**Kick-off memo: standard digital RC servo**

Our distributors need a low-priced standard-size servo for steering model cars and boats and for school robots. Their customers break teeth on the cheapest servos, and they can't pay for the expensive ones. We plan 50,000 a year at a factory cost below 18 dollars.

**Performance at 6 V**
- 0.78 N·m at stall, 0.26 N·m held, 420 degrees a second.
- Holds 1.3 kg on a 20 mm horn.
- Turns at least 50 degrees each way. If it is driven to the end of its travel at full torque for a moment, nothing may break.
- At most 1 degree of free play at the horn.

**What it must fit**
- Panel: 2 mm thick, cut-out 41.5 x 20.5 mm, four 4.5 mm fixing holes on 48.5 x 10 mm. The servo goes in from above with its lead fitted.
- Horns: 25-tooth, 5.9 mm spline, sockets up to 4 mm deep, M3 screw.
- Receiver: three 0.64 mm pins at 2.54 mm pitch, 4.8 to 6 V, about 2 A for each servo. Pulses centre on 1520 microseconds at up to 333 Hz.
- The lead must reach 250 mm. A tug on it must not reach the electronics.

**Limits**
- At most 50 mm high overall, shaft included, and 60 g.
- Dry use. Nobody asks for water resistance.

**Our side**
We make small drives, with our own mouldings and gears. Our reamers start at 2 mm. Final assembly is by hand at one bench, so parts should drop in from above or below and should not go in the wrong way round.

Please come back with a layout, the load path from horn to motor, and an honest list of what still needs testing.

The designer's answer:

Heights are in mm above the upper case seam unless stated; x runs along the case, with the output at x 10.

**What the horn asks of the inside**

1. **Load cases.** Stall is 780 N·mm, or 780/20 = 39 N on a 20 mm horn. The held load is 1.3 x 9.81 x 20 = 255 N·mm. The cut-out limits the width to about 20 mm, and that governs the gears.

2. **Motor and ratio.** At 2 A and this price I take a brushed motor, 17 x 20 mm, wound for speed: 5.8 mN·m and 2.0 A at stall, 15,800 rpm. A brushless motor would need a dearer controller. 420 degrees a second is 70 rpm; with 6% over for friction in the train, the ratio is near 213. With about 67% efficiency over the train, 5.8 x 213 x 0.67 = 828 N·mm. The strength sums below take 830.

**Getting 213 : 1 between walls 17.6 mm apart**

3. **Four spur meshes, not three.** Three meshes need about 6 : 1 each. Even at module 0.3, a 60-tooth wheel on a 10-tooth pinion is 18.6 mm over its tips and does not fit. Four meshes do: 10:46 and 11:50 at module 0.3, 10:35 at 0.4, 11:32 at 0.5. The largest wheel is 17.05 mm.

4. **A folded train.** In a straight row the centres add up to 8.4 + 9.15 + 9.15 + 11 = 37.7 mm, the whole inside length before any gear radius. So gears 1 and 3 share a pin at x -1, and gear 2 sits at x -10.15. The upright motor then comes at x -9.4, almost under gear 2's pin. That pin therefore starts above the motor pinion, in a moulded tower, and gear 2 is a cup that turns over the tower. A lying motor would need a right-angle mesh.

5. **Brass wheels on steel pinions.** The last mesh carries 830/8.19 = 101 N on 3.8 mm of face. I estimate about 190 MPa at the wheel's root, which no unfilled gear plastic stands; brass yields at about 310 MPa. Pinion teeth work hardest, so the pinions of gears 1 to 3 are 42CrMo4, bought at 30 HRC: no quench follows to move the bores. All-steel wheels would cost more to cut.

6. **Pins held at both ends.** Standing free, the centre pin would bend with 101 x 5.0 + 45 x 8.4 = 883 N·mm, over 1,100 MPa in a 2 mm pin. With a socket in the top case taking 883/10.7 = 83 N at the upper end, the peak is 63 x 5.0 = 315 N·mm, about 400 MPa, easy for hardened steel. Two millimetres is also our smallest reamer.

7. **Backlash where it costs little.** The fast meshes have 0.06 mm, which lets moulded centres close by 0.06/(2 tan 20°) = 0.08 mm. The loaded meshes have 0.03 mm, because their play shows most at the horn.

**The output shaft, its stop and its sensor**

8. **Ball bearings.** At stall the lower bearing sees about 128 N and the upper 85 N. Plain plastic bores at a friction of 0.2 would eat 213 x 0.2 x 3 = 128 N·mm, 15% of the torque. Two 6 x 10 x 2.5 bearings avoid that. The upper is pressed into the top case. The lower sits inside the output gear and slips over a hollow post; at the post's foot, 128 N x 4.15 mm / 26.4 mm³ = 20 MPa.

9. **A stop cut from the solid.** A 1.5 mm pin with 0.8 mm of wall each side needs 3.1 mm; the rim between bearing seat and tooth roots has 2.4. So a dog is milled on the gear and meets two lugs at 90 degrees each way. The force is 830/6.2 = 134 N. It bends the dog to 134 x 1.2 / 1.125 mm³ = 143 MPa, counting 3 mm of its root, and presses the lug with 134/(1.76 x 1.6) = 48 MPa.

10. **Potentiometer under the shaft.** Its split tongue springs in a slot in the output gear, so gear play stays out of the reading. A magnetic sensor would last longer but costs more.

**Case, board and lead**

11. **Three mouldings in PA6-GF30.** A machined aluminium middle would carry heat better, but at 50,000 a year and 18 dollars moulding wins. The middle case holds motor, pins, post and potentiometer, so one moulding sets most centres. Four 2 x 32 screws clamp the stack and reach 6.3 mm into the top case.

12. **Board beside the motor.** One 1 mm board lies in the bottom cover between ledges and the middle case's ribs, with 0.25 mm of play. It carries the pulse controller, a 4 V regulator and the motor's H-bridge. Under the motor it would add height.

13. **Lead.** Three 26 AWG cores, 300 mm long, pass through a soft strain relief that the closed case squeezes. Looped wires go to the motor and folded ones to the potentiometer, so the board can be soldered outside the case. No wire crosses a moving joint.

**Making**
- Three case parts: injection moulded, with 0.5 degree draft on the main hollows. Core pins for bearing and gear-pin seats are trimmed at the first shots.
- Strain relief: moulded in TPE round a blade that forms the slot.
- Wheels: turned and reamed in brass C360, then hobbed. The motor pinion's 1.5 mm bore is below our reamers, so it is drilled and a knurled shaft bites into it.
- Steel pinions: turned, reamed, hobbed. One end is turned smaller, which leaves stub teeth there, and the wheel is pressed over them.
- Output gear: turned, tapped, milled for slot and dog, then hobbed twice. The dog ends at radius 7.1, inside the wheel's root at 7.4, so the hob passes it.
- Board: etched, placed and soldered. Label: die cut from PET.
- Bought: motor, potentiometer, bearings, pins, screws, plug and contacts.

**Assembly**
1. Press wheels on pinions, bearings into their seats and the pinion on the motor.
2. Press both pins into the middle case. Fit and screw the potentiometer from below.
3. Push the motor up on to its peg, which allows one position only, and bond it.
4. Drop in gear 1, gear 2, the output gear at mid-travel, then gear 3. Grease, and lower the top case.
5. Thread the relief on the lead, wide flange towards the plug, solder the wires, lay the board in the cover, close it and drive four screws from below.
6. Test centre, travel and current. Stick on the label.

For service, the same four screws open everything. The bonded motor is replaced together with the middle case.

**Check against the brief**
- Stall torque 0.78 N·m: to be tested. I expect 0.79 to 0.84, so there is hardly any reserve. At 4.8 V expect about 0.65.
- Held 0.26 N·m and 1.3 kg: strength met, with 190 x 255/830 = 58 MPa at the last wheel's root, where brass yields at 310, and 6 MPa at the plastic post's foot; motor heating, about 0.62² x 3.0 = 1.2 W, to be tested.
- Speed: to be tested. A motor of 15,000 rpm would give 423 degrees a second unloaded, and friction in the train takes more than those 3 degrees. So this one has 5% fewer turns of thicker wire, at the price of 5% more tooth load and 0.2 A more at stall: 15,800/213 = 74 rpm, or 445 degrees a second unloaded. Whether the 445 - 420 = 25 degrees a second cover the friction is to be tested. If speed or stall torque falls short, the motor must be stronger at the same 2.0 A, as another ratio only trades one for the other.
- Travel: met, 55 degrees each way on ordinary pulses for the 50 asked, stops at 90.
- Full torque at the stops: the dog's bending and the pressure on the lugs hold by calculation, at 143 of brass's 310 MPa and 48 of about 110 in conditioned PA6-GF30; the lugs' bending and impact are to be tested. Brass flanks bed in at stall, and there is no clutch or current limit. That stays open: if bedding in takes the play past 1 degree, the output wheel must be of a harder alloy. Nor can the heat stay: a jammed horn puts 6 x 2.0 = 12 W into a small case that pupils touch. So the controller cuts the drive to a third when the output stays stuck, which leaves a ninth of that heat, 1.3 W; how soon it must do so is to be tested before release.
- Play: about 0.8 degrees estimated, but not shown. The seats' zones let the last centres open by 0.105 mm, which adds about 0.6 degrees to the backlash as drawn. They must shrink first; then to be tested.
- Panel: the widest section, 20.15 mm, passes 20.5, and the hole pattern is met, 4.5 mm holes on 48.5 x 10 mm. The servo must tilt in lead first and needs an estimated 41.4 of the 41.5 mm; to be tested. If it jams, the relief's outer flange must be lower.
- Horn: met, 25 teeth, 4.7 mm free, M3 thread 6 mm deep.
- Supply and plug: met for the three sockets at 2.54 mm. The 2.0 A at stall takes all of the receiver's 2 A; to be tested. A motor reversed at speed would draw a short peak of (6 + 6)/3.0 = 4.0 A. So the controller first stops it by shorting it through the bridge, which takes nothing from the receiver and slows the reversal a little; from rest the motor draws at most 6/3.0 = 2.0 A. That peak, the pulse range and pulses round 1520 microseconds at 333 Hz: to be tested.
- Lead: met, about 280 mm of it outside the case, where 250 must reach. Tug: to be tested.
- Height: met, 45.0 of 50 mm from screw heads to shaft tip.
- Mass: not shown. The design mass is 52 g; a sum by pieces runs 2 to 3 g higher, and the lead and the board's components add about 3 g. That makes up to 58 of 60 g, too near for estimates: samples must be weighed and, if over, the solid corners beside the motor cored out.
- Dry use: met; there are no seals.
- Hand assembly: from above or below, met. One way round: motor and potentiometer are keyed, and an output gear half a turn out keeps gear 3 from dropping in. The strain relief can be threaded backwards, so its outer flange is 14 mm wide and does not fit inside, where the screw bosses stand 11 mm apart; whether the soft flange balks enough is to be tried by hand.
- Cost: not costed; to be worked out against the 18 dollars before release. Moulded case, brushed motor, potentiometer and brass wheels serve it.

Two more weak spots. The loaded meshes can close by only about 0.035 mm, less than the position zones of the moulded seats, so the core-pin trimming matters. The zones let the last centres and the motor's close by (0.10 + 0.11)/2 = 0.105 mm, at which both meshes bind. They must be narrowed before release, and gear 2's pin given one. And the motor hangs on its bond; if a knock breaks it, a post in the cover lets it drop only 0.4 mm, and it stays in mesh.

design.py (build123d, millimetres) builds the pieces and their assembly, and ends with product, the parts list, where each made piece names the folder of its shop programs. Its other words: bodies: what moves as one, the first standing still; joins: how the copies of a body hold; joints: a tree, each at 0 in the pose drawn; stops: copies that meet at the end of a range; couples: gears, screws, belts and cables; cables: drawn only; order: each copy with the way it comes from, and how far; show: about six seconds of the product at work; yearly: how many are made in a year; spec: the ratings, loads, sizes and flows of such a product; drives: what moves each axis; tools: tool points with their payload; tolerances: datums, sizes and fits that matter, by piece. Part 1 of 2:

FILE: design.py
"""Standard-size digital RC servo: moulded three-part case, four metal spur meshes, two ball bearings."""

import math
from collections import namedtuple

from build123d import *


# ---------------------------------------------------------------- case
BASE_L, CASE_W, CORNER_R = 40, 19.8, 1  # standard servo size, which tilts lead first into a cut-out of 41.5 x 20.5 in a 2 mm panel
COVER_H, MIDDLE_H, SHOULDER_H = 6.9, 20.1, 9
DRAFT, DECK_DRAFT = 0.5, 2
SLOPE = math.tan(math.radians(DRAFT))
CASE_L, BASE_W, BASE_R = BASE_L - 2 * MIDDLE_H * SLOPE, CASE_W + 2 * MIDDLE_H * SLOPE, CORNER_R + MIDDLE_H * SLOPE  # CASE at the upper seam, BASE at the lower
WALL, TOP_WALL, END_WALL, COVER_FLOOR = 1.4, 1.1, 1, 1.2
FIT, CLEAR, LEAD_IN = 0.05, 0.1, 0.3  # play where a moulding locates, play where it only passes, entry chamfer
PIN_PRESS, RING_PRESS, MOULD_SLIP = 0.02, 0.05, 0.02  # press of the gear pins in the deck and of the upper bearing in the top case, slip of their other seats; the mould's core pins are trimmed to suit at the first shots
SEAM_BREAK, EDGE_R, ROOT_R, BLEND_R = 0.1, 0.15, 0.3, 0.5  # seams, outer edges, roots, upright corners
SCREW_X, SCREW_Y = 17.6, 7.6
SCREW_SPOTS = [(i * SCREW_X, j * SCREW_Y) for i in (-1, 1) for j in (-1, 1)]
SCREW_D, SCREW_L, SCREW_THREAD_L, SCREW_PITCH = 2, 32, 8, 0.6
SCREW_HEAD_D, SCREW_HEAD_H, SCREW_SEAT = 3.5, 1.6, 1.3
PILOT_D, PILOT_DEPTH, PASSAGE_D = 1.7, 7.2, 2.2
COVER_Z = SCREW_HEAD_H - SCREW_SEAT  # the servo stands on its screw heads
SEAM_Z = COVER_Z + COVER_H + MIDDLE_H  # top case, middle case and gear train count their heights from here

# ---------------------------------------------------------------- gear train
Teeth = namedtuple("Teeth", "module count shift thinning")
PRESSURE_ANGLE = 20
# The two fast meshes have 0.06 of backlash, which lets them close by 0.08.
MOTOR_PINION, WHEEL_1 = Teeth(0.3, 10, 0.4, 0.01), Teeth(0.3, 46, -0.4, 0.05)
PINION_1, WHEEL_2 = Teeth(0.3, 11, 0.45, 0.01), Teeth(0.3, 50, -0.45, 0.05)
# The two loaded meshes run on spread centres with 0.03 of backlash, so that their brass teeth stay full: about 190 MPa at the root at stall.
PINION_2, WHEEL_3 = Teeth(0.4, 10, 0.35, 0.015), Teeth(0.4, 35, 0, 0)
PINION_3, OUTPUT_WHEEL = Teeth(0.5, 11, 0.45, 0.015), Teeth(0.5, 32, 0.05, 0)
OUTPUT_X, OUTPUT_CENTRES = 10, 11
CENTRE_X = OUTPUT_X - OUTPUT_CENTRES
SECOND_X = CENTRE_X - PINION_1.module * (PINION_1.count + WHEEL_2.count) / 2
MOTOR_X = CENTRE_X - MOTOR_PINION.module * (MOTOR_PINION.count + WHEEL_1.count) / 2
END_PLAY, FILM = 0.2, 0.05  # float of each stack between two mouldings; grease under each gear
PIN_D, CENTRE_PIN_L, CENTRE_PIN_TOP, SECOND_PIN_L, SECOND_PIN_TOP = 2, 13.8, 10.9, 8.8, 10.7
RUNNING_BORE, PRESS = PIN_D + 0.02, 0.03  # reamed bore of each pinion; press of its wheel on it
FIRST_BORE = PIN_D + 0.03  # the thin first pinion closes most under its wheel, and is reamed wider for it
GEAR_BREAK, BORE_BREAK, RUNNING_BREAK = 0.1, 0.15, 0.2
WHEEL_1_FACE, WHEEL_2_FACE, WHEEL_3_FACE, OUTPUT_FACE = 1, 1.2, 2.2, 4
WHEEL_1_BORE, WHEEL_2_BORE, WHEEL_3_BORE = 3.5, 4, 5.5
PINION_1_FACE, PINION_2_FACE, PINION_3_FACE = 2, 3, 4.2
CUP_D, CUP_BORE, CUP_DEPTH, CUP_WEB = 9.6, 7.8, 2.85, 1.2  # wheel 2 is a cup that turns over the tower
CUP_HUB_D, CUP_HUB_L = 6.4, 2.5  # its hub lengthens the pinion, whose 5.5 mm bore keeps the gear upright
MOTOR_PINION_L = 2
GEAR_FLOOR, WHEEL_GAP, TIP_GAP = -0.7, 0.45, 0.25
GEAR_1_Z = GEAR_FLOOR + FILM
WHEEL_2_Z = GEAR_1_Z + WHEEL_1_FACE + WHEEL_GAP
PINION_2_Z = WHEEL_2_Z + CUP_DEPTH
PINION_3_Z = GEAR_1_Z + WHEEL_1_FACE + PINION_1_FACE + FILM
WHEEL_3_Z = PINION_3_Z + PINION_3_FACE
CENTRE_CEILING = WHEEL_3_Z + WHEEL_3_FACE + END_PLAY - 2 * FILM
SECOND_CEILING = PINION_2_Z + CUP_HUB_L + PINION_2_FACE + END_PLAY - FILM

# ---------------------------------------------------------------- output gear and bearings
SPLINE_TEETH, SPLINE_D, SPLINE_ROOT_D, SPLINE_GROOVE_R = 25, 5.9, 5.4, 0.35  # 25T hobby-servo spline
SPLINE_TOP, SPLINE_L, SPLINE_CHAMFER = 17.7, 4.8, 0.5
HORN_THREAD, HORN_PITCH, HORN_THREAD_L, HORN_DRILL, HORN_DRILL_L, HORN_SINK = 3, 0.5, 6, 2.5, 7.2, 3.5  # M3 horn screw
BEARING_BORE, BEARING_D, BEARING_W = 6, 10, 2.5  # MR106
JOURNAL_D, BEARING_SEAT_D = BEARING_BORE - 0.01, BEARING_D - 0.005  # g6 and M6: the outer rings are pressed in, the inner rings slip on
INNER_RING_D, OUTER_RING_BORE, SHOULDER_D, RELIEF_D, RELIEF_H = 7.2, 8.6, 6.8, 9, 0.2
OUTPUT_Z, UPPER_BEARING_Z = 2.2, 9.2  # undersides of the two bearings
UNDERCUT_D, UNDERCUT_L = 5, 1.5
SLOT_W, SLOT_L, SLOT_DEPTH = 1.6, 4.2, 2.7  # takes the potentiometer's tongue
DOG_R, DOG_W, DOG_H, DOG_BLEND, DOG_ROOT_R, TRAVEL = 7.1, 1.5, 2, 3, 0.2, 90  # the stop dog ends inside the wheel's root circle, where the hob passes it
DOG_TOP, COLLAR_TOP = OUTPUT_FACE + DOG_H, UPPER_BEARING_Z - END_PLAY - OUTPUT_Z
DRILL_POINT = 118

# ---------------------------------------------------------------- top case
SHOULDER_R, STEP_L, STEP_W, STEP_TOP = 0.3, 38.8, 18.8, 9.4
DECK_W, DECK_R, DECK_WAIST_R, DECK_END, DECK_TOP = 17.4, 9.2, 3, -14.2, 11.4
FRAME_L, FRAME_TOP, PAD_X, PAD_R = 12.4, 11.8, -1.5, 3.2
BULGE_X, BULGE_R, BULGE_TOP, BULGE_EDGE, BULGE_BLEND = -11.3, 5.4, 11, 0.5, 1
RING_D, RING_TOP, CAP_D, CAP_TOP, SHAFT_HOLE = 13, 12.4, 10.6, 13, 6.2
LABEL_L, LABEL_W, LABEL_R, LABEL_T, LABEL_GAP = 10.2, 15.4, 0.3, 0.15, 0.1
LABEL_X, LABEL_Z = DECK_END + FRAME_L / 2, FRAME_TOP - 0.2
EAR_SPAN, EAR_W, EAR_T, EAR_R = 54.6, 18.4, 2.5, 1.8
MOUNT_L, MOUNT_W, MOUNT_D, MOUNT_SLOT, MOUNT_EDGE = 48.5, 10, 4.5, 2.6, 0.25  # standard-servo pattern 48.5 x 10
RIB_W, RIB_H = 1.2, 1.7
TOP_BOSS_R, PIN_BOSS_D, BEARING_BOSS_D = 2, 4.4, 12.2
LUG_T, LUG_Y, LUG_RIB_L, LUG_RIB_T = 1.6, 5.3, 4.5, 1  # end stops
LUG_Z = OUTPUT_Z + OUTPUT_FACE + 2 * END_PLAY

# ---------------------------------------------------------------- middle case
FLOOR_UNDER, SPIGOT_H, SPIGOT_T = -2.2, 0.7, 0.8  # the gear deck lies sunk within the spigot that enters the top case
BOSS_R, ROOM_END, PARTITION_T = 2.1, -2.8, 1
LIP_H, LIP_INSET = 0.8, 0.8
TOWER_D, TOWER_H, TOWER_TIP_D, WINDOW_D, WINDOW_TOP = 7, 2, 4.4, 4.6, 0.9
PILOT_RING_D, SEAT_PAD_D, SEAT_PAD_R, KEY_D, KEY_H = 7.4, 2.6, 6, 1.5, 1  # seat of the motor
POST_BORE, POST_TOP = 4.2, OUTPUT_Z + BEARING_W - CLEAR
POT_SCREW_X, POT_SCREW_L, POT_SCREW_WASHER_D, POT_CLAMP_GAP = 3.5, 5, 6, 0.35
POT_BOSS_D, POT_PILOT_DEPTH, POT_RING_H, POT_RING_T, BOSS_WEB_W = 4.4, 5.2, 2.8, 1, 3
CRUSH_R, CRUSH, CRUSH_Y, CRUSH_ANGLE = 0.4, 0.04, 3, 45

# ---------------------------------------------------------------- bottom cover
BEVEL_H, BEVEL_IN, NOTCH_R = 2, 1.4, 2.1
INNER_BEVEL, COVER_FILLET, PROP_D, PROP_BORE, PROP_GAP = 0.8, 0.9, 4.2, 2.4, 0.4
LEDGE_XS, LEDGE_Y, LEDGE_T, BOARD_PLAY = (0.5, 13.6), 7.5, 1, 0.25  # the board lies between these ledges and four ribs of the middle case

# ---------------------------------------------------------------- motor, potentiometer and board
MOTOR_D, MOTOR_L, MOTOR_Z, MOTOR_SHAFT_D, MOTOR_SHAFT_L = 17, 20, -3.5, 1.5, 4.1
MOTOR_BOSS_D, MOTOR_BOSS_H, KNURL_D, KNURL_DEPTH, KNURL_RIDGES = 5, 1.3, 1.6, 0.1, 20
TAB_Y, TAB_W, TAB_T, TAB_L, TAB_FOOT, TAB_FOOT_H = 6, 1.5, 0.3, 1.8, 2.6, 0.7
POT_D, POT_H, POT_FLAT, POT_BUSH_H, POT_SHAFT_D, POT_SHAFT_L = 12, 5, 4.5, 5, 3, 9.4
TONGUE_L, TONGUE_SLIT, TONGUE_SPREAD = 4, 0.4, 0.04
POT_LUG_X, POT_LUG_L, POT_PITCH = 2.5, 2, 2.5
BOARD_X0, BOARD_X1, BOARD_W, BOARD_R, BOARD_T, BOARD_Z = -3, 15.2, 16.8, 1, 1, 3.5
BOARD_NOSE_X, BOARD_NOSE_W, BOARD_MOTOR_GAP, WIRE_HOLE = 18.2, 10.4, 0.35, 0.8
LEAD_PADS = [(13.9, 2 * k) for k in (-1, 0, 1)]  # pulse, plus, ground
POT_PADS = [(12 + 1.8 * k, -6.5) for k in (-1, 0, 1)]  # ground, wiper, 4 V
MOTOR_PADS = [(-1.4, 6.5 * k) for k in (1, -1)]

# ---------------------------------------------------------------- lead, strain relief and plug
CORE_D, POT_WIRE_D, MOTOR_WIRE_D = 1.4, 0.8, 1
LEAD_GRIP = 0.2  # the relief is stretched over the ribbon by this much, and grips it along its whole length
NECK_W, NECK_H, NOTCH_H = 5.6, 2.8, 2.4  # the closed case squeezes the neck's walls by a quarter
LEAD_Z = COVER_Z + COVER_H + NOTCH_H / 2
FLANGE_W, OUTER_FLANGE_W, FLANGE_H, FLANGE_T = 7.2, 14, 5, 0.7  # the outer flange does not fit inside, where the screw bosses stand 11 mm apart
NOSE_W, NOSE_H, NOSE_L, NOSE_TAPER, NOSE_R = 5.8, 3.4, 5.2, 3, 1
PLUG_L, PLUG_W, PLUG_T, PLUG_PITCH, PLUG_GRIP_L, PLUG_STEP = 14, 7.8, 2.6, 2.54, 4, 0.2  # JR servo plug
SOCKET, SOCKET_L, SOCKET_WALL, CRIMP_L, PLUG_FRONT, PLUG_MOUTH = 1.6, 5, 0.2, 5, 1, 1
HANK_X0, HANK_X1, HANK_Y, HANK_R, HANK_STEP, TURN_R = -3, 36, 27, 4.5, 1.5, 6  # 300 mm of lead, folded behind the case without a tie
SLACK_R, SLACK_Y, LOOP_R = 2.5, 4.2, 3.6  # fold in the potentiometer's wires, and loop in the motor's
PLUG_AT = (14, 41, PLUG_T / 2)

STANDING, HANGING = (Align.CENTER, Align.CENTER, Align.MIN), (Align.CENTER, Align.CENTER, Align.MAX)


def tip_d(teeth):
    return teeth.module * (teeth.count + 2 + 2 * teeth.shift)


def gear_outline(teeth):
    """Involute teeth, the first of them on +x."""
    module, count, shift, thinning = teeth
    angle, pitch_r, tip_r = math.radians(PRESSURE_ANGLE), module * count / 2, tip_d(teeth) / 2
    base_r, root_r = pitch_r * math.cos(angle), tip_r - 2.25 * module
    thickness = module * (math.pi / 2 + 2 * shift * math.tan(angle)) - thinning

    def half_angle(r):
        roll = math.acos(min(base_r / r, 1))
        return thickness / (2 * pitch_r) + math.tan(angle) - angle - math.tan(roll) + roll

    def spot(r, turn):
        return r * math.cos(turn), r * math.sin(turn)

    start_r, pitch = max(root_r, base_r + 0.1 * module), 2 * math.pi / count
    flank = (start_r, start_r + 0.4 * (tip_r - start_r), tip_r)
    edges = []
    for k in range(count):
        rising = [spot(r, k * pitch - half_angle(r)) for r in flank]
        falling = [spot(r, k * pitch + half_angle(r)) for r in reversed(flank)]
        gap = [spot(root_r, k * pitch + turn) for turn in (half_angle(start_r), pitch / 2, pitch - half_angle(start_r))]
        edges += [Edge.make_three_point_arc(*arc) for arc in (rising, (rising[-1], spot(tip_r, k * pitch), falling[0]), falling, gap)]
        if start_r > root_r:
            edges += [Edge.make_line(falling[-1], gap[0]), Edge.make_line(gap[-1], spot(start_r, (k + 1) * pitch - half_angle(start_r)))]
    return Face(Wire(edges))


def half_section(points, x=0):
    """A turned outline of (radius, height) points beside an upright axis at x."""
    return Face(Wire.make_polygon([(x + r, 0, z) for r, z in points]))


def upright(x):
    return Axis((x, 0, 0), (0, 0, 1))


def room_outline(length, width, boss_r, blend, z):
    """The inside of a case section, with a screw boss in each corner."""
    with BuildSketch() as room:
        Rectangle(length, width)
        with GridLocations(2 * (SCREW_X + boss_r), 2 * (SCREW_Y + boss_r), 2, 2):
            RectangleRounded(4 * boss_r, 4 * boss_r, boss_r, mode=Mode.SUBTRACT)
        fillet([v for v in room.vertices() if abs(v.X) > length / 2 - 0.01 or abs(v.Y) > width / 2 - 0.01], blend)
    return Plane.XY.offset(z) * room.face()


def pot_outline(grow, x, z):
    """The potentiometer's body: round, with a flat that keys it."""
    with BuildSketch() as body:
        Circle(POT_D / 2 + grow)
        with Locations((-POT_FLAT - grow, 0)):
            Rectangle(POT_D, 2 * POT_D, align=(Align.MAX, Align.CENTER), mode=Mode.SUBTRACT)
    return Pos(x, 0, z) * body.face()


def core_shape(outline, height, root=ROOT_R):
    """A moulded hollow: the outline drawn up (down, if height is negative), narrowing by the draft, and rounded at its floor."""
    mouth = Plane(origin=(0, 0, outline.center().Z), z_dir=(0, 0, math.copysign(1, height)))
    with BuildPart() as core:
        extrude(outline, abs(height), dir=mouth.z_dir)
        draft(core.faces().filter_by(Plane.XY, reverse=True), mouth, DRAFT)
        if root:
            fillet(edges_at(core, mouth.origin.Z + height), root)
    return core.part


def edges_at(part, z):
    return part.edges().filter_by(Plane.XY).filter_by_position(Axis.Z, z - 0.001, z + 0.001)


def rims_at(part, z, *diameters):
    return edges_at(part, z).filter_by(GeomType.CIRCLE).filter_by(lambda e: any(abs(2 * e.radius - d) < 0.005 for d in diameters))


def deck_outline():
    """The raised deck: square at the label, round at the shaft."""
    with BuildSketch(Plane.XY.offset(STEP_TOP)) as deck:
        with Locations((DECK_END, 0)):
            Rectangle(OUTPUT_X - DECK_END, DECK_W, align=(Align.MIN, Align.CENTER))
        with Locations((OUTPUT_X, 0)):
            Circle(DECK_R)
        fillet(deck.vertices().filter_by_position(Axis.X, 0, OUTPUT_X), DECK_WAIST_R)
        fillet(deck.vertices().group_by(Axis.X)[0], BLEND_R)
    return deck.sketch


def bulge_outline():
    """The bulge beyond the label, with the blends by which it runs into the deck's end."""
    with BuildSketch(Plane.XY.offset(STEP_TOP)) as bulge:
        with Locations((BULGE_X, 0)):
            Circle(BULGE_R)
        with Locations((DECK_END, 0)):
            Rectangle(2 * BULGE_R, DECK_W - 4 * BLEND_R, align=(Align.MIN, Align.CENTER))
        fillet(bulge.vertices().filter_by_position(Axis.Y, -BULGE_R, BULGE_R).filter_by_position(Axis.X, DECK_END - 0.01, DECK_END + 0.01), BULGE_BLEND)
    return bulge.sketch


def deck_cove():
    """The cove at the foot of deck and bulge, as far as the step under them is flat."""
    with BuildPart() as cove:
        extrude(deck_outline() + bulge_outline(), 2 * ROOT_R)
        draft(cove.faces().filter_by(Plane.XY, reverse=True), Plane.XY.offset(STEP_TOP), DECK_DRAFT)
        with Locations((0, 0, STEP_TOP)):
            Box(2 * CASE_L, 2 * CASE_W, ROOT_R, align=HANGING)
        fillet(edges_at(cove, STEP_TOP).filter_by(lambda e: abs(e.center().X) < CASE_L / 2 and abs(e.center().Y) < CASE_W / 2), ROOT_R)
        with BuildSketch(Plane.XY.offset(SHOULDER_H)):
            RectangleRounded(STEP_L - 2 * EDGE_R, STEP_W - 2 * EDGE_R, BLEND_R - EDGE_R)
        extrude(amount=DECK_TOP - SHOULDER_H, mode=Mode.INTERSECT)
    return cove.part


def make_top_case():
    with BuildPart() as top:
        # skirt, shoulder and the small step on it
        with BuildSketch():
            RectangleRounded(CASE_L, CASE_W, CORNER_R)
        extrude(amount=SHOULDER_H, taper=DRAFT)
        fillet(edges_at(top, SHOULDER_H), SHOULDER_R)
        with BuildSketch(Plane.XY.offset(SHOULDER_H)):
            RectangleRounded(STEP_L, STEP_W, BLEND_R)
        extrude(amount=STEP_TOP - SHOULDER_H)
        fillet(edges_at(top, STEP_TOP), EDGE_R)
        # raised deck, label frame and the pad over the centre pin
        extrude(deck_outline(), DECK_TOP - STEP_TOP, taper=DECK_DRAFT)
        fillet(edges_at(top, DECK_TOP), EDGE_R)
        inset = (DECK_TOP - STEP_TOP) * math.tan(math.radians(DECK_DRAFT))
        with BuildSketch(Plane.XY.offset(DECK_TOP - 2 * EDGE_R)):
            with Locations((LABEL_X, 0)):
                RectangleRounded(FRAME_L - 2 * inset, DECK_W - 2 * inset, BLEND_R - inset)
            with Locations((PAD_X, 0)):
                Circle(PAD_R)
            fillet(vertices().filter_by_position(Axis.Y, -PAD_R, PAD_R).filter_by_position(Axis.X, LABEL_X, PAD_X), BLEND_R)
        extrude(amount=FRAME_TOP - DECK_TOP + 2 * EDGE_R)
        fillet(edges_at(top, FRAME_TOP), EDGE_R)
        with BuildSketch(Plane.XY.offset(LABEL_Z)):
            with Locations((LABEL_X, 0)):
                RectangleRounded(LABEL_L + 2 * LABEL_GAP, LABEL_W + 2 * LABEL_GAP, LABEL_R + LABEL_GAP)
        extrude(amount=FRAME_TOP - LABEL_Z, mode=Mode.SUBTRACT)
        # bulge beyond the label
        with BuildPart() as bulge:
            extrude(bulge_outline(), BULGE_TOP - STEP_TOP, taper=DECK_DRAFT)
            fillet(edges_at(bulge, BULGE_TOP).filter_by_position(Axis.X, -CASE_L, DECK_END + CLEAR), BULGE_EDGE)
        add(deck_cove())
        # two rings round the shaft
        revolve(half_section([(0, DECK_TOP), (RING_D / 2, DECK_TOP), (RING_D / 2, RING_TOP), (CAP_D / 2, RING_TOP), (CAP_D / 2, CAP_TOP), (0, CAP_TOP)], OUTPUT_X), upright(OUTPUT_X))
        fillet(rims_at(top, DECK_TOP, RING_D) + rims_at(top, RING_TOP, RING_D, CAP_D) + rims_at(top, CAP_TOP, CAP_D), EDGE_R)
        # mounting ears with their open holes, and a rib on each
        with BuildPart() as ears:
            with BuildSketch():
                RectangleRounded(EAR_SPAN, EAR_W, EAR_R)
                with GridLocations(MOUNT_L, MOUNT_W, 2, 2):
                    Circle(MOUNT_D / 2, mode=Mode.SUBTRACT)
                with GridLocations(EAR_SPAN, MOUNT_W, 2, 2):
                    Rectangle(EAR_SPAN - MOUNT_L, MOUNT_SLOT, mode=Mode.SUBTRACT)
                fillet([v for v in vertices() if abs(abs(abs(v.Y) - MOUNT_W / 2) - MOUNT_SLOT / 2) < 0.001], MOUNT_EDGE)
            extrude(amount=EAR_T)
            fillet(edges_at(ears, EAR_T), EDGE_R)
        with BuildPart() as ribs:
            with BuildSketch(Plane.XZ):
                root, tip = CASE_L / 2 - END_WALL / 2, EAR_SPAN / 2 - 2 * EDGE_R
                Polygon((-tip, EAR_T / 2), (tip, EAR_T / 2), (tip, EAR_T), (root, EAR_T + RIB_H), (-root, EAR_T + RIB_H), (-tip, EAR_T), align=None)
            extrude(amount=RIB_W / 2, both=True)
            fillet(ribs.edges().filter_by(Plane.XZ).filter_by_position(Axis.Z, EAR_T + CLEAR, EAR_T + RIB_H - CLEAR), ROOT_R)
        with BuildSketch(Plane.XZ):  # cove where each ear meets the wall
            cove = CASE_L / 2 - EAR_T * SLOPE + ROOT_R
            with Locations((0, EAR_T)):
                Rectangle(2 * cove, ROOT_R - FIT, align=(Align.CENTER, Align.MIN))
            with Locations((-cove, EAR_T + ROOT_R), (cove, EAR_T + ROOT_R)):
                Circle(ROOT_R, mode=Mode.SUBTRACT)
        extrude(amount=CASE_W / 2 - CORNER_R, both=True)
        # gear room, under the shoulder, the deck and the bulge
        ceiling = DECK_TOP - TOP_WALL
        add(core_shape(room_outline(CASE_L - 2 * END_WALL, CASE_W - 2 * TOP_WALL, TOP_BOSS_R, BLEND_R, 0), STEP_TOP - TOP_WALL), mode=Mode.SUBTRACT)
        with BuildPart(mode=Mode.SUBTRACT) as under_deck:
            with BuildSketch(Plane.XY.offset(STEP_TOP - TOP_WALL)):
                with Locations(((DECK_END + TOP_WALL + OUTPUT_X) / 2, 0)):
                    RectangleRounded(OUTPUT_X - DECK_END - TOP_WALL, DECK_W - 2 * TOP_WALL, BLEND_R)
                with Locations((OUTPUT_X, 0)):
                    Circle(DECK_R - TOP_WALL)
                fillet(vertices().filter_by_position(Axis.X, 0, OUTPUT_X), DECK_WAIST_R)
            extrude(amount=DECK_TOP - STEP_TOP)
            fillet(edges_at(under_deck, ceiling), ROOT_R)
        with BuildPart(mode=Mode.SUBTRACT) as under_bulge:
            with Locations((BULGE_X, 0, STEP_TOP - TOP_WALL)):
                Cylinder(BULGE_R - TOP_WALL, BULGE_TOP - STEP_TOP, align=STANDING)
            fillet(edges_at(under_bulge, BULGE_TOP - TOP_WALL), ROOT_R)
        # two lugs that end the stop dog's travel, each with a rib behind it
        with BuildSketch(Plane.YZ.offset(OUTPUT_X - DOG_W / 2)):
            wall_y, deck_y, under_step = (CASE_W - TOP_WALL) / 2, DECK_R - TOP_WALL / 2, STEP_TOP - TOP_WALL / 2
            Polygon((LUG_Y, LUG_Z), (wall_y, LUG_Z), (wall_y, STEP_TOP - TOP_WALL), (deck_y, under_step), (deck_y, ceiling), (LUG_Y, ceiling), align=None)
            mirror(about=Plane.YZ)
        extrude(amount=-LUG_T)
        with Locations(*[(OUTPUT_X - DOG_W / 2, k * (LUG_Y + LUG_RIB_T / 2), LUG_Z) for k in (-1, 1)]):
            Box(LUG_RIB_L, LUG_RIB_T, ceiling - LUG_Z, align=(Align.MAX, Align.CENTER, Align.MIN))
        # press seat of the upper bearing, relieved over its inner ring
        with Locations((OUTPUT_X, 0, UPPER_BEARING_Z)):
            Cylinder(BEARING_BOSS_D / 2, ceiling - UPPER_BEARING_Z, align=STANDING)
        seat, seat_r = UPPER_BEARING_Z + BEARING_W, (BEARING_D - RING_PRESS) / 2
        revolve(half_section([(0, UPPER_BEARING_Z), (seat_r + LEAD_IN, UPPER_BEARING_Z), (seat_r, UPPER_BEARING_Z + LEAD_IN), (seat_r, seat), (RELIEF_D / 2, seat),
                              (RELIEF_D / 2, seat + RELIEF_H), (SHAFT_HOLE / 2, seat + RELIEF_H), (SHAFT_HOLE / 2, CAP_TOP), (0, CAP_TOP)], OUTPUT_X), upright(OUTPUT_X), mode=Mode.SUBTRACT)
        # sockets that slip over the two gear pins
        for x, mouth, pin_top in ((CENTRE_X, CENTRE_CEILING, CENTRE_PIN_TOP), (SECOND_X, SECOND_CEILING, SECOND_PIN_TOP)):
            with Locations((x, 0, mouth)):
                Cylinder(PIN_BOSS_D / 2, ceiling - mouth, align=STANDING)
            with Locations(Location((x, 0, mouth), (180, 0, 0))):
                CounterSinkHole((PIN_D + MOULD_SLIP) / 2, PIN_D / 2 + LEAD_IN, pin_top + END_PLAY - mouth, 90)
        # pilot holes of the case screws
        with Locations(*[Location((x, y, 0), (180, 0, 0)) for x, y in SCREW_SPOTS]):
            CounterSinkHole(PILOT_D / 2, PILOT_D / 2 + LEAD_IN, PILOT_DEPTH, 90)
    return top.part


def tower_window():
    """The motor's pilot, closed all round, and the room for its pinion inside the tower; the mould's core forms both from below."""
    pilot_r = (MOTOR_BOSS_D + FIT) / 2
    with BuildPart() as window:
        revolve(half_section([(0, MOTOR_Z), (pilot_r + LEAD_IN, MOTOR_Z), (pilot_r, MOTOR_Z + LEAD_IN), (pilot_r, FLOOR_UNDER + CLEAR),
                              (WINDOW_D / 2, FLOOR_UNDER + CLEAR + LEAD_IN), (WINDOW_D / 2, WINDOW_TOP), (0, WINDOW_TOP)], MOTOR_X), upright(MOTOR_X))
    return window.part


def lead_notch():
    """The notch for the strain relief in the middle case's end wall."""
    with BuildSketch(Plane.YZ.offset(BASE_L / 2 - 2 * WALL)) as notch:
        with Locations((0, -MIDDLE_H)):
            Trapezoid(NECK_W + 2 * FIT, NOTCH_H, 90 - DRAFT, align=(Align.CENTER, Align.MIN))
    return notch.sketch


def middle_outside():
    with BuildPart() as outside:
        with BuildSketch(Plane.XY.offset(-MIDDLE_H)):
            RectangleRounded(BASE_L, BASE_W, BASE_R)
        extrude(amount=MIDDLE_H, taper=DRAFT)
        chamfer(edges_at(outside, 0), SEAM_BREAK)
    return outside.part


def make_middle_case():
    depth = MIDDLE_H + FLOOR_UNDER
    pocket_r = MOTOR_D / 2 + CLEAR + depth * SLOPE
    with BuildPart() as middle:
        add(middle_outside())
        # spigot that enters the top case, and the gear deck sunk within it
        spigot_l, spigot_w = CASE_L - 2 * (END_WALL + FIT), CASE_W - 2 * (TOP_WALL + FIT)
        extrude(room_outline(spigot_l, spigot_w, TOP_BOSS_R + FIT, BLEND_R, 0), SPIGOT_H, dir=(0, 0, 1))
        chamfer(edges_at(middle, SPIGOT_H), LEAD_IN)
        well = room_outline(spigot_l - 2 * SPIGOT_T, spigot_w - 2 * SPIGOT_T, TOP_BOSS_R + FIT + SPIGOT_T, ROOT_R, SPIGOT_H)
        add(core_shape(well, GEAR_FLOOR - SPIGOT_H, EDGE_R), mode=Mode.SUBTRACT)
        # motor pocket and the room for board and potentiometer
        with BuildSketch(Plane.XY.offset(-MIDDLE_H), mode=Mode.PRIVATE) as motor_pocket:
            with Locations((MOTOR_X, 0)):
                Circle(pocket_r)
        add(core_shape(motor_pocket.sketch.face(), depth), mode=Mode.SUBTRACT)
        with BuildSketch(Plane.XY.offset(-MIDDLE_H), mode=Mode.PRIVATE) as room:
            add(room_outline(BASE_L - 2 * WALL, BASE_W - 2 * WALL, BOSS_R, BLEND_R, 0))
            with Locations((ROOM_END, 0)):
                Rectangle(BASE_L, BASE_W, align=(Align.MAX, Align.CENTER), mode=Mode.SUBTRACT)
            with Locations((MOTOR_X, 0)):
                Circle(pocket_r + PARTITION_T - depth * SLOPE, mode=Mode.SUBTRACT)
            fillet(vertices().filter_by_position(Axis.X, ROOM_END - 0.01, ROOM_END + 0.01), BLEND_R)
        add(core_shape(room.sketch.face(), depth), mode=Mode.SUBTRACT)
        # rebate for the cover's lip, and the notch for the lead
        with BuildSketch(Plane.XY.offset(-MIDDLE_H)):
            RectangleRounded(BASE_L - 2 * LIP_INSET, BASE_W - 2 * LIP_INSET, ROOT_R)
        extrude(amount=LIP_H, mode=Mode.SUBTRACT)
        extrude(lead_notch(), 2 * WALL, dir=(1, 0, 0), mode=Mode.SUBTRACT)
        # four ribs that reach into the cover and keep the board down on its ledges
        rib_end, rebate = BOARD_Z + BOARD_T + BOARD_PLAY - SEAM_Z, LIP_H - MIDDLE_H
        for foot, head, outer_y in ((rib_end, rebate, BOARD_W / 2), (rebate, FLOOR_UNDER, (BASE_W - WALL) / 2)):
            grown = 2 * (foot - rib_end) * SLOPE
            with BuildSketch(Plane.XY.offset(foot)):
                with Locations(*[(x, k * (LEDGE_Y + outer_y) / 2) for x in LEDGE_XS for k in (-1, 1)]):
                    Rectangle(LEDGE_T + grown, outer_y - LEDGE_Y + grown)
            extrude(amount=head - foot, taper=-DRAFT)
        # seat of the motor: a pilot ring, three pads for its face, and a peg on one of them that clocks it
        with BuildSketch(Plane.XY.offset(MOTOR_Z)):
            with Locations((MOTOR_X, 0)):
                Circle(PILOT_RING_D / 2)
                with PolarLocations(SEAT_PAD_R, 3, start_angle=180):
                    Circle(SEAT_PAD_D / 2)
        extrude(amount=FLOOR_UNDER - MOTOR_Z)
        with Locations((MOTOR_X - SEAT_PAD_R, 0, MOTOR_Z)):
            Cylinder(KEY_D / 2, KEY_H, align=HANGING)
        chamfer(rims_at(middle, MOTOR_Z - KEY_H, KEY_D), LEAD_IN)
        # tower over the motor pinion, into which the second pin is pressed; it is cut back so that gear 1 drops past it
        tower_top, pin_hole_r = PINION_2_Z - FILM, (PIN_D - PIN_PRESS) / 2
        revolve(half_section([(0, GEAR_FLOOR), (TOWER_D / 2, GEAR_FLOOR), (TOWER_D / 2, TOWER_H), (TOWER_TIP_D / 2, TOWER_H), (TOWER_TIP_D / 2, tower_top), (0, tower_top)], SECOND_X), upright(SECOND_X))
        with Locations((CENTRE_X, 0, GEAR_FLOOR - TIP_GAP)):
            Cylinder(tip_d(WHEEL_1) / 2 + TIP_GAP, tower_top - GEAR_FLOOR + TIP_GAP, align=STANDING, mode=Mode.SUBTRACT)
        add(tower_window(), mode=Mode.SUBTRACT)
        with Locations((SECOND_X, 0, tower_top)):
            CounterSinkHole(pin_hole_r, PIN_D / 2 + LEAD_IN, tower_top - SECOND_PIN_TOP + SECOND_PIN_L, 90)
        # boss into which the centre pin is pressed, and the web that joins it to the boss of the potentiometer's screw
        with Locations((CENTRE_X, 0, MOTOR_Z)):
            Cylinder(PIN_BOSS_D / 2, GEAR_FLOOR - MOTOR_Z, align=STANDING)
            Box(POT_SCREW_X - CENTRE_X, BOSS_WEB_W, FLOOR_UNDER - MOTOR_Z, align=(Align.MIN, Align.CENTER, Align.MIN))
        with Locations((CENTRE_X, 0, GEAR_FLOOR)):
            CounterSinkHole(pin_hole_r, PIN_D / 2 + LEAD_IN, GEAR_FLOOR - CENTRE_PIN_TOP + CENTRE_PIN_L, 90)
        # hollow post over which the lower bearing slips
        post_d = BEARING_BORE - MOULD_SLIP
        with Locations((OUTPUT_X, 0, GEAR_FLOOR)):
            Cylinder(SHOULDER_D / 2, OUTPUT_Z - GEAR_FLOOR, align=STANDING)
            Cylinder(post_d / 2, POST_TOP - GEAR_FLOOR, align=STANDING)
        chamfer(rims_at(middle, POST_TOP, post_d), LEAD_IN)
        with Locations(Location((OUTPUT_X, 0, FLOOR_UNDER), (180, 0, 0))):
            CounterSinkHole(POST_BORE / 2, POST_BORE / 2 + LEAD_IN, POST_TOP - FLOOR_UNDER, 90)
        # keyed pocket of the potentiometer; the screw's boss ends well short of it, so that the washer clamps the thinnest body too
        boss_end = FLOOR_UNDER - POT_H + POT_CLAMP_GAP
        extrude(pot_outline(CLEAR + POT_RING_T, OUTPUT_X, FLOOR_UNDER), POT_RING_H, dir=(0, 0, -1))
        with BuildSketch(Plane.XY.offset(boss_end)):
            with Locations((POT_SCREW_X, 0)):
                Circle(POT_BOSS_D / 2)
        extrude(amount=FLOOR_UNDER - boss_end, taper=-DRAFT)
        add(core_shape(pot_outline(CLEAR + POT_H * SLOPE, OUTPUT_X, FLOOR_UNDER - POT_H), POT_H, root=0), mode=Mode.SUBTRACT)
        with Locations(Location((POT_SCREW_X, 0, boss_end), (180, 0, 0))):
            CounterSinkHole(PILOT_D / 2, SCREW_D / 2, POT_PILOT_DEPTH, 90)
        # four crush ribs, two of them at the ends of its flat, take up the potentiometer's play
        with BuildSketch(Plane.XY.offset(FLOOR_UNDER)):
            with Locations((OUTPUT_X, 0)):
                with Locations(*[(CRUSH - CRUSH_R - POT_FLAT, k * CRUSH_Y) for k in (-1, 1)]):
                    Circle(CRUSH_R)
                with PolarLocations(POT_D / 2 + CRUSH_R - CRUSH, 2, -CRUSH_ANGLE, 4 * CRUSH_ANGLE):
                    Circle(CRUSH_R)
        extrude(amount=LEAD_IN - POT_RING_H)
        # screw passages, cored from both ends
        with Locations(*[(x, y, -MIDDLE_H / 2) for x, y in SCREW_SPOTS]):
            mouth = (PASSAGE_D + MIDDLE_H * SLOPE) / 2
            Cone(PASSAGE_D / 2, mouth, MIDDLE_H / 2, align=STANDING, mode=Mode.SUBTRACT)
            Cone(mouth, PASSAGE_D / 2, MIDDLE_H / 2, align=HANGING, mode=Mode.SUBTRACT)
    return middle.part


def make_bottom_cover():
    lip_top = COVER_H + LIP_H
    with BuildPart() as cover:
        with BuildSketch(Plane.XY.offset(COVER_H)):
            RectangleRounded(BASE_L, BASE_W, BASE_R)
        extrude(amount=-(COVER_H - BEVEL_H), taper=DRAFT)
        chamfer(edges_at(cover, COVER_H), SEAM_BREAK)
        # bevelled foot, notched for the screw heads
        waist = (COVER_H - BEVEL_H) * SLOPE
        with BuildSketch(Plane.XY.offset(BEVEL_H)):
            RectangleRounded(BASE_L - 2 * waist, BASE_W - 2 * waist, BASE_R - waist)
        with BuildSketch():
            RectangleRounded(BASE_L - 2 * (waist + BEVEL_IN), BASE_W - 2 * (waist + BEVEL_IN), BASE_R - waist)
        loft(ruled=True)
        with BuildSketch():
            with GridLocations(2 * (SCREW_X + NOTCH_R), 2 * (SCREW_Y + NOTCH_R), 2, 2):
                RectangleRounded(4 * NOTCH_R, 4 * NOTCH_R, NOTCH_R)
        extrude(amount=SCREW_SEAT, mode=Mode.SUBTRACT)
        # locating lip, broken at the strain relief
        with BuildSketch(Plane.XY.offset(COVER_H)):
            RectangleRounded(BASE_L - 2 * (LIP_INSET + CLEAR), BASE_W - 2 * (LIP_INSET + CLEAR), ROOT_R)
            with Locations((BASE_L / 2, 0)):
                Rectangle(4 * WALL, NECK_W + 2 * FIT, mode=Mode.SUBTRACT)
        extrude(amount=LIP_H)
        # room for the board
        add(core_shape(room_outline(BASE_L - 2 * WALL, BASE_W - 2 * WALL, BOSS_R, COVER_FILLET, lip_top), COVER_FLOOR - lip_top, root=0), mode=Mode.SUBTRACT)
        chamfer(edges_at(cover, COVER_FLOOR), INNER_BEVEL)
        # ledges under the board, two stops that keep it off the motor, and the prop that keeps the motor in mesh if a knock breaks its bond
        wall_y, ledge_top = (BASE_W - WALL) / 2, BOARD_Z - COVER_Z
        for places, height in ((LEDGE_XS, ledge_top), ([BOARD_X0 - BOARD_PLAY - LEDGE_T / 2], ledge_top + BOARD_T)):
            with BuildSketch(*[Plane.YZ.offset(x) for x in places]):
                Polygon((LEDGE_Y - LEAD_IN, COVER_FLOOR), (wall_y - WALL / 2, COVER_FLOOR), (wall_y, BEVEL_H), (wall_y, height), (LEDGE_Y, height), align=None)
                mirror(about=Plane.YZ)
            extrude(amount=LEDGE_T / 2, both=True)
        with BuildSketch(Plane.XY.offset(COVER_FLOOR)):
            with Locations((MOTOR_X, 0)):
                Circle(PROP_D / 2)
                Circle(PROP_BORE / 2, mode=Mode.SUBTRACT)
        extrude(amount=SEAM_Z + MOTOR_Z - MOTOR_L - MOTOR_BOSS_H - PROP_GAP - COVER_Z - COVER_FLOOR)
        with Locations(*[(x, y, lip_top) for x, y in SCREW_SPOTS]):
            Hole(PASSAGE_D / 2)
    return cover.part


def make_label():
    with BuildPart() as label:
        with BuildSketch():
            RectangleRounded(LABEL_L, LABEL_W, LABEL_R)
        extrude(amount=LABEL_T)
    return label.part


def make_strain_relief():
    """Along x, from the outside of the case wall."""
    grip = WALL + 2 * FIT
    with BuildPart() as relief:
        with BuildSketch(Plane.YZ.offset(FLANGE_T)):
            RectangleRounded(NOSE_W, NOSE_H, NOSE_R)
        extrude(amount=NOSE_L, taper=NOSE_TAPER)
        fillet(relief.faces().sort_by(Axis.X)[-1].edges(), 2 * EDGE_R)
        for x, width in ((0, OUTER_FLANGE_W), (-grip - FLANGE_T, FLANGE_W)):
            with BuildSketch(Plane.YZ.offset(x)):
                RectangleRounded(width, FLANGE_H, BLEND_R)
            extrude(amount=FLANGE_T)
        fillet(relief.edges().filter_by(Plane.YZ).filter_by_position(Axis.X, FLANGE_T - 0.001, FLANGE_T + 0.001), EDGE_R)
        with BuildSketch(Plane.YZ):
            RectangleRounded(NECK_W, NECK_H, ROOT_R)
        extrude(amount=-grip)
        with BuildSketch(Plane.YZ):
            SlotOverall(3 * CORE_D - LEAD_GRIP, CORE_D - LEAD_GRIP)
        extrude(amount=FLANGE_T + NOSE_L, both=True, mode=Mode.SUBTRACT)
    return relief.part


def output_profile():
    """The output gear as turned, as (radius, height) from the underside of its wheel to the spline's tip."""
    wheel_r, journal_r, top = tip_d(OUTPUT_WHEEL) / 2, JOURNAL_D / 2, SPLINE_TOP - OUTPUT_Z
    spline_foot, neck = top - SPLINE_L, top - SPLINE_L - UNDERCUT_L
    return [(wheel_r - BORE_BREAK, 0), (wheel_r, BORE_BREAK), (wheel_r, OUTPUT_FACE - BORE_BREAK), (wheel_r - BORE_BREAK, OUTPUT_FACE),
            (DOG_R, OUTPUT_FACE), (DOG_R, DOG_TOP), (SHOULDER_D / 2, DOG_TOP),
            (SHOULDER_D / 2, COLLAR_TOP), (journal_r, COLLAR_TOP), (journal_r, neck - LEAD_IN), (journal_r - LEAD_IN, neck),
            (UNDERCUT_D / 2, neck), (UNDERCUT_D / 2, spline_foot), (SPLINE_D / 2, spline_foot), (SPLINE_D / 2, top - SPLINE_CHAMFER), (SPLINE_D / 2 - SPLINE_CHAMFER, top)]

def make_output_gear():
    top = SPLINE_TOP - OUTPUT_Z
    point = 1 / math.tan(math.radians(DRILL_POINT / 2))
    with BuildPart() as gear:
        revolve(half_section([(0, 0), *output_profile(), (0, top)]), Axis.Z)
        # tooth gaps of the wheel and of the spline
        with BuildSketch():
            Circle(tip_d(OUTPUT_WHEEL) / 2 + 1)
            add(gear_outline(OUTPUT_WHEEL), mode=Mode.SUBTRACT)
        extrude(amount=OUTPUT_FACE, mode=Mode.SUBTRACT)
        with BuildSketch(Plane.XY.offset(top - SPLINE_L)):  # round-bottomed grooves, as a hob generates them
            with PolarLocations(SPLINE_ROOT_D / 2 + SPLINE_GROOVE_R, SPLINE_TEETH):
                Circle(SPLINE_GROOVE_R)
        extrude(amount=SPLINE_L, mode=Mode.SUBTRACT)
        # tapped hole for the horn screw
        sink = (HORN_SINK - HORN_THREAD) / 2
        revolve(half_section([(0, top), (HORN_SINK / 2, top), (HORN_THREAD / 2, top - sink), (HORN_THREAD / 2, top - HORN_THREAD_L), (HORN_DRILL / 2, top - HORN_THREAD_L),
                              (HORN_DRILL / 2, top - HORN_DRILL_L), (0, top - HORN_DRILL_L - HORN_DRILL / 2 * point)]), Axis.Z, mode=Mode.SUBTRACT)
        # seat of the lower bearing, and the slot that drives the potentiometer
        revolve(half_section([(0, 0), (BEARING_SEAT_D / 2 + LEAD_IN, 0), (BEARING_SEAT_D / 2, LEAD_IN), (BEARING_SEAT_D / 2, BEARING_W), (RELIEF_D / 2, BEARING_W),
                              (RELIEF_D / 2, BEARING_W + RELIEF_H), (0, BEARING_W + RELIEF_H)]), Axis.Z, mode=Mode.SUBTRACT)
        with BuildSketch(Plane.XY.offset(BEARING_W + RELIEF_H)):
            SlotOverall(SLOT_L, SLOT_W)
        extrude(amount=SLOT_DEPTH, mode=Mode.SUBTRACT)
        # the step on the wheel is cut away but for the stop dog, which lies in line with the slot and blends into the collar
        with BuildPart(mode=Mode.SUBTRACT) as round_dog:
            with BuildSketch(Plane.XY.offset(OUTPUT_FACE)):
                Circle(tip_d(OUTPUT_WHEEL) / 2)
                Circle(SHOULDER_D / 2, mode=Mode.SUBTRACT)
                Rectangle(tip_d(OUTPUT_WHEEL), DOG_W, align=(Align.MIN, Align.CENTER), mode=Mode.SUBTRACT)
                fillet(vertices().filter_by_position(Axis.X, 0, DOG_R), DOG_BLEND)
            extrude(amount=DOG_H)
            fillet(edges_at(round_dog, OUTPUT_FACE).filter_by(lambda e: math.hypot(e.center().X, e.center().Y) < DOG_R), DOG_ROOT_R)
    return gear.part


def plain_wheel(teeth, face, bore):
    with BuildPart() as wheel:
        extrude(gear_outline(teeth), face)
        with Locations((0, 0, face)):
            CounterSinkHole(bore / 2, bore / 2 + BORE_BREAK, counter_sink_angle=90)
    return wheel.part


def seated_pinion(teeth, face, wheel_bore, seat_l, bore=RUNNING_BORE):
    """A pinion whose teeth are turned down at the lower end; the wheel is pressed over the stubs as over a knurl."""
    seat_r = (wheel_bore + PRESS) / 2
    with BuildPart() as pinion:
        extrude(gear_outline(teeth), seat_l + face)
        revolve(half_section([(seat_r - GEAR_BREAK, 0), (tip_d(teeth), 0), (tip_d(teeth), seat_l), (seat_r, seat_l), (seat_r, GEAR_BREAK)]), Axis.Z, mode=Mode.SUBTRACT)
        with Locations((0, 0, seat_l + face)):
            Hole(bore / 2)
        chamfer(rims_at(pinion, 0, bore) + rims_at(pinion, seat_l + face, bore), RUNNING_BREAK)
    return pinion.part


def make_motor_pinion():
    return plain_wheel(MOTOR_PINION, MOTOR_PINION_L, MOTOR_SHAFT_D)


def make_first_wheel():
    return plain_wheel(WHEEL_1, WHEEL_1_FACE, WHEEL_1_BORE)


def make_first_pinion():
    return seated_pinion(PINION_1, PINION_1_FACE, WHEEL_1_BORE, WHEEL_1_FACE, FIRST_BORE)


def make_second_wheel():
    cup_top, hub_top = CUP_DEPTH + CUP_WEB, CUP_DEPTH + CUP_HUB_L
    with BuildPart() as wheel:
        extrude(gear_outline(WHEEL_2), WHEEL_2_FACE)
        Cylinder(CUP_D / 2, cup_top, align=STANDING)
        Cylinder(CUP_HUB_D / 2, hub_top, align=STANDING)
        chamfer(rims_at(wheel, cup_top, CUP_D) + rims_at(wheel, hub_top, CUP_HUB_D), LEAD_IN)
        with Locations(Rot(180, 0, 0)):
            CounterBoreHole(WHEEL_2_BORE / 2, CUP_BORE / 2, CUP_DEPTH)
        chamfer(rims_at(wheel, hub_top, WHEEL_2_BORE), BORE_BREAK)
    return wheel.part


def make_second_pinion():
    return seated_pinion(PINION_2, PINION_2_FACE, WHEEL_2_BORE, CUP_HUB_L)


def make_third_wheel():
    return plain_wheel(WHEEL_3, WHEEL_3_FACE, WHEEL_3_BORE)


def make_third_pinion():
    return seated_pinion(PINION_3, PINION_3_FACE, WHEEL_3_BORE, WHEEL_3_FACE)


def make_control_board():
    """It fills the cover beside the motor; its nose lies between two screw bosses."""
    with BuildPart() as board:
        with BuildSketch():
            with Locations((BOARD_X0, 0)):
                Rectangle(BOARD_X1 - BOARD_X0, BOARD_W, align=(Align.MIN, Align.CENTER))
                Rectangle(BOARD_NOSE_X - BOARD_X0, BOARD_NOSE_W, align=(Align.MIN, Align.CENTER))
            with Locations((MOTOR_X, 0)):
                Circle(MOTOR_D / 2 + BOARD_MOTOR_GAP, mode=Mode.SUBTRACT)
            fillet(vertices().filter_by_position(Axis.X, 0, BOARD_NOSE_X + 1), BOARD_R)
            with Locations(*LEAD_PADS, *POT_PADS, *MOTOR_PADS):
                Circle(WIRE_HOLE / 2, mode=Mode.SUBTRACT)
        extrude(amount=BOARD_T)
    return board.part


# ---------------------------------------------------------------- bought parts
def make_motor():
    with BuildPart() as motor:
        Cylinder(MOTOR_D / 2, MOTOR_L, align=HANGING)
        fillet(edges_at(motor, 0), BLEND_R)
        with Locations((0, 0, -MOTOR_L / 2)):
            Cylinder(MOTOR_BOSS_D / 2, MOTOR_L + 2 * MOTOR_BOSS_H)
        chamfer(edges_at(motor, MOTOR_BOSS_H) + edges_at(motor, -MOTOR_L - MOTOR_BOSS_H), LEAD_IN)
        with Locations((-SEAT_PAD_R, 0, 0)):  # locating hole in the can's face
            Hole((KEY_D + CLEAR) / 2, KEY_H + LEAD_IN)
        with Locations((0, TAB_Y, -MOTOR_L), (0, -TAB_Y, -MOTOR_L)):
            Box(TAB_FOOT, TAB_FOOT, TAB_FOOT_H, align=HANGING)
            Box(TAB_W, TAB_T, TAB_L, align=HANGING)
        with Locations((0, 0, -MOTOR_L)):
            Cylinder((MOTOR_SHAFT_D + FIT) / 2, MOTOR_L + MOTOR_BOSS_H, align=STANDING, mode=Mode.SUBTRACT)
    return motor.part


def make_motor_rotor():
    with BuildPart() as rotor:
        with Locations((0, 0, MOTOR_SHAFT_L - MOTOR_PINION_L)):
            Cylinder(MOTOR_SHAFT_D / 2, MOTOR_L + MOTOR_SHAFT_L - MOTOR_PINION_L, align=HANGING)
        with BuildSketch(Plane.XY.offset(MOTOR_SHAFT_L - MOTOR_PINION_L)):  # a straight knurl grips the pinion
            Circle(KNURL_D / 2)
            with PolarLocations(KNURL_D / 2, KNURL_RIDGES):
                RegularPolygon(KNURL_DEPTH, 4, mode=Mode.SUBTRACT)
        extrude(amount=MOTOR_PINION_L)
    return rotor.part


def make_potentiometer():
    with BuildPart() as pot:
        extrude(pot_outline(0, 0, 0), POT_H, dir=(0, 0, -1))
        chamfer(edges_at(pot, 0), LEAD_IN)
        Cylinder((POST_BORE - FIT) / 2, POT_BUSH_H, align=STANDING)
        with Locations((0, 0, -POT_H / 2)):
            Cylinder((POT_SHAFT_D + FIT) / 2, POT_H + POT_BUSH_H, align=STANDING, mode=Mode.SUBTRACT)
        with Locations(*[(POT_LUG_X, k * POT_PITCH, -POT_H) for k in (-1, 0, 1)]):
            Box(TAB_T, TAB_W, POT_LUG_L, align=HANGING)
    return pot.part


def make_potentiometer_shaft():
    """Its tongue is split and spread: it springs against the output gear's slot and follows it without play."""
    root, crown, spread = POT_SHAFT_L - TONGUE_L, POT_SHAFT_L - LEAD_IN, (SLOT_W + TONGUE_SPREAD) / 2
    with BuildPart() as shaft:
        with BuildSketch(Plane.XY.offset(-POT_H / 2)):
            Circle(POT_SHAFT_D / 2)
        extrude(amount=POT_H / 2 + POT_SHAFT_L)
        with BuildSketch(Plane.YZ):
            Polygon((SLOT_W / 2 - CLEAR, root), (POT_SHAFT_D, root), (POT_SHAFT_D, POT_SHAFT_L), (spread - LEAD_IN, POT_SHAFT_L), (spread, crown), align=None)
            mirror(about=Plane.YZ)
            with Locations((0, root)):
                Rectangle(TONGUE_SLIT, TONGUE_L, align=(Align.CENTER, Align.MIN))
        extrude(amount=POT_SHAFT_D, both=True, mode=Mode.SUBTRACT)
    return shaft.part


def bearing_ring(bore, outside):
    with BuildPart() as ring:
        with BuildSketch(Plane.XZ):
            with Locations((bore / 2, 0)):
                Rectangle((outside - bore) / 2, BEARING_W, align=Align.MIN)
            chamfer(vertices(), BORE_BREAK)
        revolve(axis=Axis.Z)
    return ring.part


def make_bearing_inner_ring():
    return bearing_ring(BEARING_BORE, INNER_RING_D)


def make_bearing_outer_ring():  # balls and cage are one ring with it
    with BuildPart() as ring:
        add(bearing_ring(OUTER_RING_BORE, BEARING_D))
        with Locations((0, 0, BEARING_W / 2)):
            Cylinder(OUTER_RING_BORE / 2, BEARING_W - 2 * LEAD_IN)
            Hole((INNER_RING_D + FIT) / 2)
    return ring.part


def steel_pin(d, length):
    with BuildPart() as pin:
        Cylinder(d / 2, length, align=STANDING)
        chamfer(pin.edges().filter_by(GeomType.CIRCLE), GEAR_BREAK)
    return pin.part


def make_centre_pin():
    return steel_pin(PIN_D, CENTRE_PIN_L)


def make_second_pin():
    return steel_pin(PIN_D, SECOND_PIN_L)


def cross_recess_screw(length, washer_d=0):
    with BuildPart() as screw:
        Cylinder(SCREW_HEAD_D / 2, SCREW_HEAD_H, align=STANDING)
        fillet(edges_at(screw, SCREW_HEAD_H), SCREW_HEAD_H / 2)
        if washer_d:
            Cylinder(washer_d / 2, SCREW_HEAD_H / 3, align=STANDING)
        Cylinder(SCREW_D / 2, length, align=HANGING)
        chamfer(edges_at(screw, -length), LEAD_IN)
        with BuildSketch(Plane.XZ, Plane.YZ):
            Polygon((-SCREW_D / 2, SCREW_HEAD_H), (-SCREW_D / 5, SCREW_HEAD_H / 4), (SCREW_D / 5, SCREW_HEAD_H / 4), (SCREW_D / 2, SCREW_HEAD_H), align=None)
        extrude(amount=SCREW_D / 8, both=True, mode=Mode.SUBTRACT)
    return screw.part


def make_case_screw():
    return cross_recess_screw(SCREW_L)


def make_potentiometer_screw():
    return cross_recess_screw(POT_SCREW_L, POT_SCREW_WASHER_D)


def make_plug_housing():
    """Along x from the wire end; three sockets at 2.54 for the 0.64 mm pins of a receiver."""
    with BuildPart() as plug:
        with BuildSketch(Plane.YZ):
            Rectangle(PLUG_W, PLUG_T)
            chamfer(vertices().group_by(Axis.Y)[0], 2 * PLUG_STEP)  # the two bevels key the plug
        extrude(amount=PLUG_L)
        Box(PLUG_GRIP_L, PLUG_W + 2 * PLUG_STEP, PLUG_T, align=(Align.MIN, Align.CENTER, Align.CENTER))
        with BuildSketch(Plane.YZ):
            with GridLocations(PLUG_PITCH, 1, 3, 1):
                Rectangle(SOCKET, SOCKET)
        extrude(amount=PLUG_L - PLUG_FRONT, mode=Mode.SUBTRACT)
        with BuildSketch(Plane.YZ.offset(PLUG_L)):
            with GridLocations(PLUG_PITCH, 1, 3, 1):
                Rectangle(SOCKET, SOCKET)
        extrude(amount=-PLUG_FRONT, taper=math.degrees(math.atan((SOCKET - PLUG_MOUTH) / 2 / PLUG_FRONT)), mode=Mode.SUBTRACT)
        # window with the three latches that hold the contacts
        with BuildSketch(Plane.XY.offset(SOCKET / 2)):
            with Locations((PLUG_GRIP_L + PLUG_FRONT, 0)):
                Rectangle(SOCKET_L, 2 * PLUG_PITCH + SOCKET + PLUG_STEP, align=(Align.MIN, Align.CENTER))
                with GridLocations(1, PLUG_PITCH, 1, 3):
                    Rectangle(PLUG_L - PLUG_GRIP_L - 2 * PLUG_FRONT - SOCKET_L, SOCKET - PLUG_STEP, align=(Align.MIN, Align.CENTER), mode=Mode.SUBTRACT)
        extrude(amount=PLUG_T, mode=Mode.SUBTRACT)
    return plug.part


def make_socket_contact():
    """Along x: the crimp barrel, then the square socket."""
    with BuildPart() as contact:
        with BuildSketch(Plane.YZ):
            Circle(SOCKET / 2 - FIT)
        extrude(amount=-CRIMP_L)
        with BuildSketch(Plane.YZ):
            Rectangle(SOCKET, SOCKET)
        extrude(amount=SOCKET_L)
        with BuildSketch(Plane.YZ.offset(SOCKET_WALL)):
            Rectangle(SOCKET - 2 * SOCKET_WALL, SOCKET - 2 * SOCKET_WALL)
        extrude(amount=SOCKET_L, mode=Mode.SUBTRACT)
    return contact.part
